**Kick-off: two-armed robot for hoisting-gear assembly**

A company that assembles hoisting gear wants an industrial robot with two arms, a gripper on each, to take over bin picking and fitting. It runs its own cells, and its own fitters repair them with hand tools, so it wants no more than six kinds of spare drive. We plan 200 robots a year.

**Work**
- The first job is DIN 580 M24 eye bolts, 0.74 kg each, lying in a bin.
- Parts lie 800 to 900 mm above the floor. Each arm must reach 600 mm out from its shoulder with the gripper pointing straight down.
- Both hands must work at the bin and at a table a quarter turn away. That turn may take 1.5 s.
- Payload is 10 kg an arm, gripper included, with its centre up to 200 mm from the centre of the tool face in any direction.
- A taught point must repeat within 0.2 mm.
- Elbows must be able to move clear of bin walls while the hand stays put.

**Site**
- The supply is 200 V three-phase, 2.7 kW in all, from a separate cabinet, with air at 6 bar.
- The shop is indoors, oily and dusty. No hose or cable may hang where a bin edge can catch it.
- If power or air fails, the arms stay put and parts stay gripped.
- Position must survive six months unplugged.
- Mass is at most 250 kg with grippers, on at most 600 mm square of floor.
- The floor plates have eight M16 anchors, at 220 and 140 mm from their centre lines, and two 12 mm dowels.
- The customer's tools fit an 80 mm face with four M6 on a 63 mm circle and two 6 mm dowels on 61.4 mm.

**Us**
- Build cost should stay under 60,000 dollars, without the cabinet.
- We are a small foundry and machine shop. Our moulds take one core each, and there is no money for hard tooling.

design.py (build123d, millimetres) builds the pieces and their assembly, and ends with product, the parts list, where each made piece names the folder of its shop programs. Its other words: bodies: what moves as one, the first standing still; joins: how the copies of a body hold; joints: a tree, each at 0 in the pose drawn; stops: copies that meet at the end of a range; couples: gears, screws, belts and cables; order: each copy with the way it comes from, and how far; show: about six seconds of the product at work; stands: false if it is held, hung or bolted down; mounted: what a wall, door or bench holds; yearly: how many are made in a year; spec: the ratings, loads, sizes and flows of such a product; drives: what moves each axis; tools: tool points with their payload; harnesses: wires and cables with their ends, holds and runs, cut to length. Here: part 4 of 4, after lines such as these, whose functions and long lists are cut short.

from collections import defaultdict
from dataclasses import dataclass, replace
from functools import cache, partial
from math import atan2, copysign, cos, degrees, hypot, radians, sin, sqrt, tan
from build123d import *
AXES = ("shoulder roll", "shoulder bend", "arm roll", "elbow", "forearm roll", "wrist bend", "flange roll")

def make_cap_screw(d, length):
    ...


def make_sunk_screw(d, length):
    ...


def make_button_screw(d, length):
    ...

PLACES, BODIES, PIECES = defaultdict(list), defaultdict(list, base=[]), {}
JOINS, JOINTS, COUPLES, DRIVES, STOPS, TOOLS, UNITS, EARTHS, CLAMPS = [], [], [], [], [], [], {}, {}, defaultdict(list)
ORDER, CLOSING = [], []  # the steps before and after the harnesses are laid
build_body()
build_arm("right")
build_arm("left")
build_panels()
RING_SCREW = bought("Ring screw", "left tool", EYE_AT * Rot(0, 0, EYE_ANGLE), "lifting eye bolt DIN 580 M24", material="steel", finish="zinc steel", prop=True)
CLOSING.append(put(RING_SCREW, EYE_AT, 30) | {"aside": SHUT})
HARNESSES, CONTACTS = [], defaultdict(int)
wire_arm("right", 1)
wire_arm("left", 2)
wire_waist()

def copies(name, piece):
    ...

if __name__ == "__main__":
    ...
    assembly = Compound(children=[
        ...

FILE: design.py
        *copies("Screw M3x30", make_cap_screw(3, 30)),  # Screw M3x30
        *copies("Screw M3x50", make_cap_screw(3, 50)),  # Screw M3x50
        *copies("Button screw M4x6", make_button_screw(4, 6)),  # Button screw M4x6
        *copies("Button screw M4x8", make_button_screw(4, 8)),  # Button screw M4x8
        *copies("Button screw M5x8", make_button_screw(5, 8)),  # Button screw M5x8
        *copies("Screw M4x10", make_cap_screw(4, 10)),  # Screw M4x10
        *copies("Screw M4x12", make_cap_screw(4, 12)),  # Screw M4x12
        *copies("Screw M4x14", make_cap_screw(4, 14)),  # Screw M4x14
        *copies("Screw M4x20", make_cap_screw(4, 20)),  # Screw M4x20
        *copies("Screw M4x60", make_cap_screw(4, 60)),  # Screw M4x60
        *copies("Screw M4x70", make_cap_screw(4, 70)),  # Screw M4x70
        *copies("Screw M4x80", make_cap_screw(4, 80)),  # Screw M4x80
        *copies("Screw M5x12", make_cap_screw(5, 12)),  # Screw M5x12
        *copies("Screw M5x16", make_cap_screw(5, 16)),  # Screw M5x16
        *copies("Screw M5x25", make_cap_screw(5, 25)),  # Screw M5x25
        *copies("Sunk screw M5x25", make_sunk_screw(5, 25)),  # Sunk screw M5x25
        *copies("Screw M6x20", make_cap_screw(6, 20)),  # Screw M6x20
        *copies("Screw M6x35", make_cap_screw(6, 35)),  # Screw M6x35
        *copies("Screw M8x20", make_cap_screw(8, 20)),  # Screw M8x20
        *copies("Screw M8x30", make_cap_screw(8, 30)),  # Screw M8x30
    ])


def move(seconds, waist=0, right=(), left=(), jaws=0):
    arms = {f"{side} {axis}": angle for side, angles in (("right", right), ("left", left)) for axis, angle in zip(AXES, angles or (0,) * 7)}
    return {"move": {"waist": waist, **arms, "right first jaw": jaws, "right second jaw": jaws}, "seconds": seconds}


product = {
    "name": "Dual-arm industrial robot, 15 axes, 10 kg an arm",
    "yearly": 200,
    "pieces": PIECES,
    "bodies": dict(BODIES),
    "joins": JOINS,
    "joints": JOINTS,
    "couples": COUPLES,
    "stops": STOPS,
    "drives": DRIVES,
    "tools": TOOLS,
    "harnesses": HARNESSES,
    "order": ORDER + CLOSING,
    "show": [move(1.0, -5, (12, 10, -8, 22, -8, 10, 40), (-10, 12, 6, 20, 8, 12, -45), -8),
             move(0.4, -5, (12, 10, -8, 22, -8, 10, 40), (-10, 12, 6, 20, 8, 12, -45), 0),
             move(1.8, -57, (25, 50, -50, 150, -30, -10, 120), (-25, -25, 30, 35, 10, 15, 90), 0),
             move(1.3, -105, (5, 25, -20, 185, -25, -15, 60), (5, 25, -20, 150, 25, 25, 30), -8),
             move(2.0)],
    "stands": False,
    "mounted": ["Pedestal-1"],
    "spec": {"grams": 225000, "volts": 200, "watts": 2700, "mates": [["Tool flange-1", "PCD 63"], ["Tool flange-2", "PCD 63"]]},
}
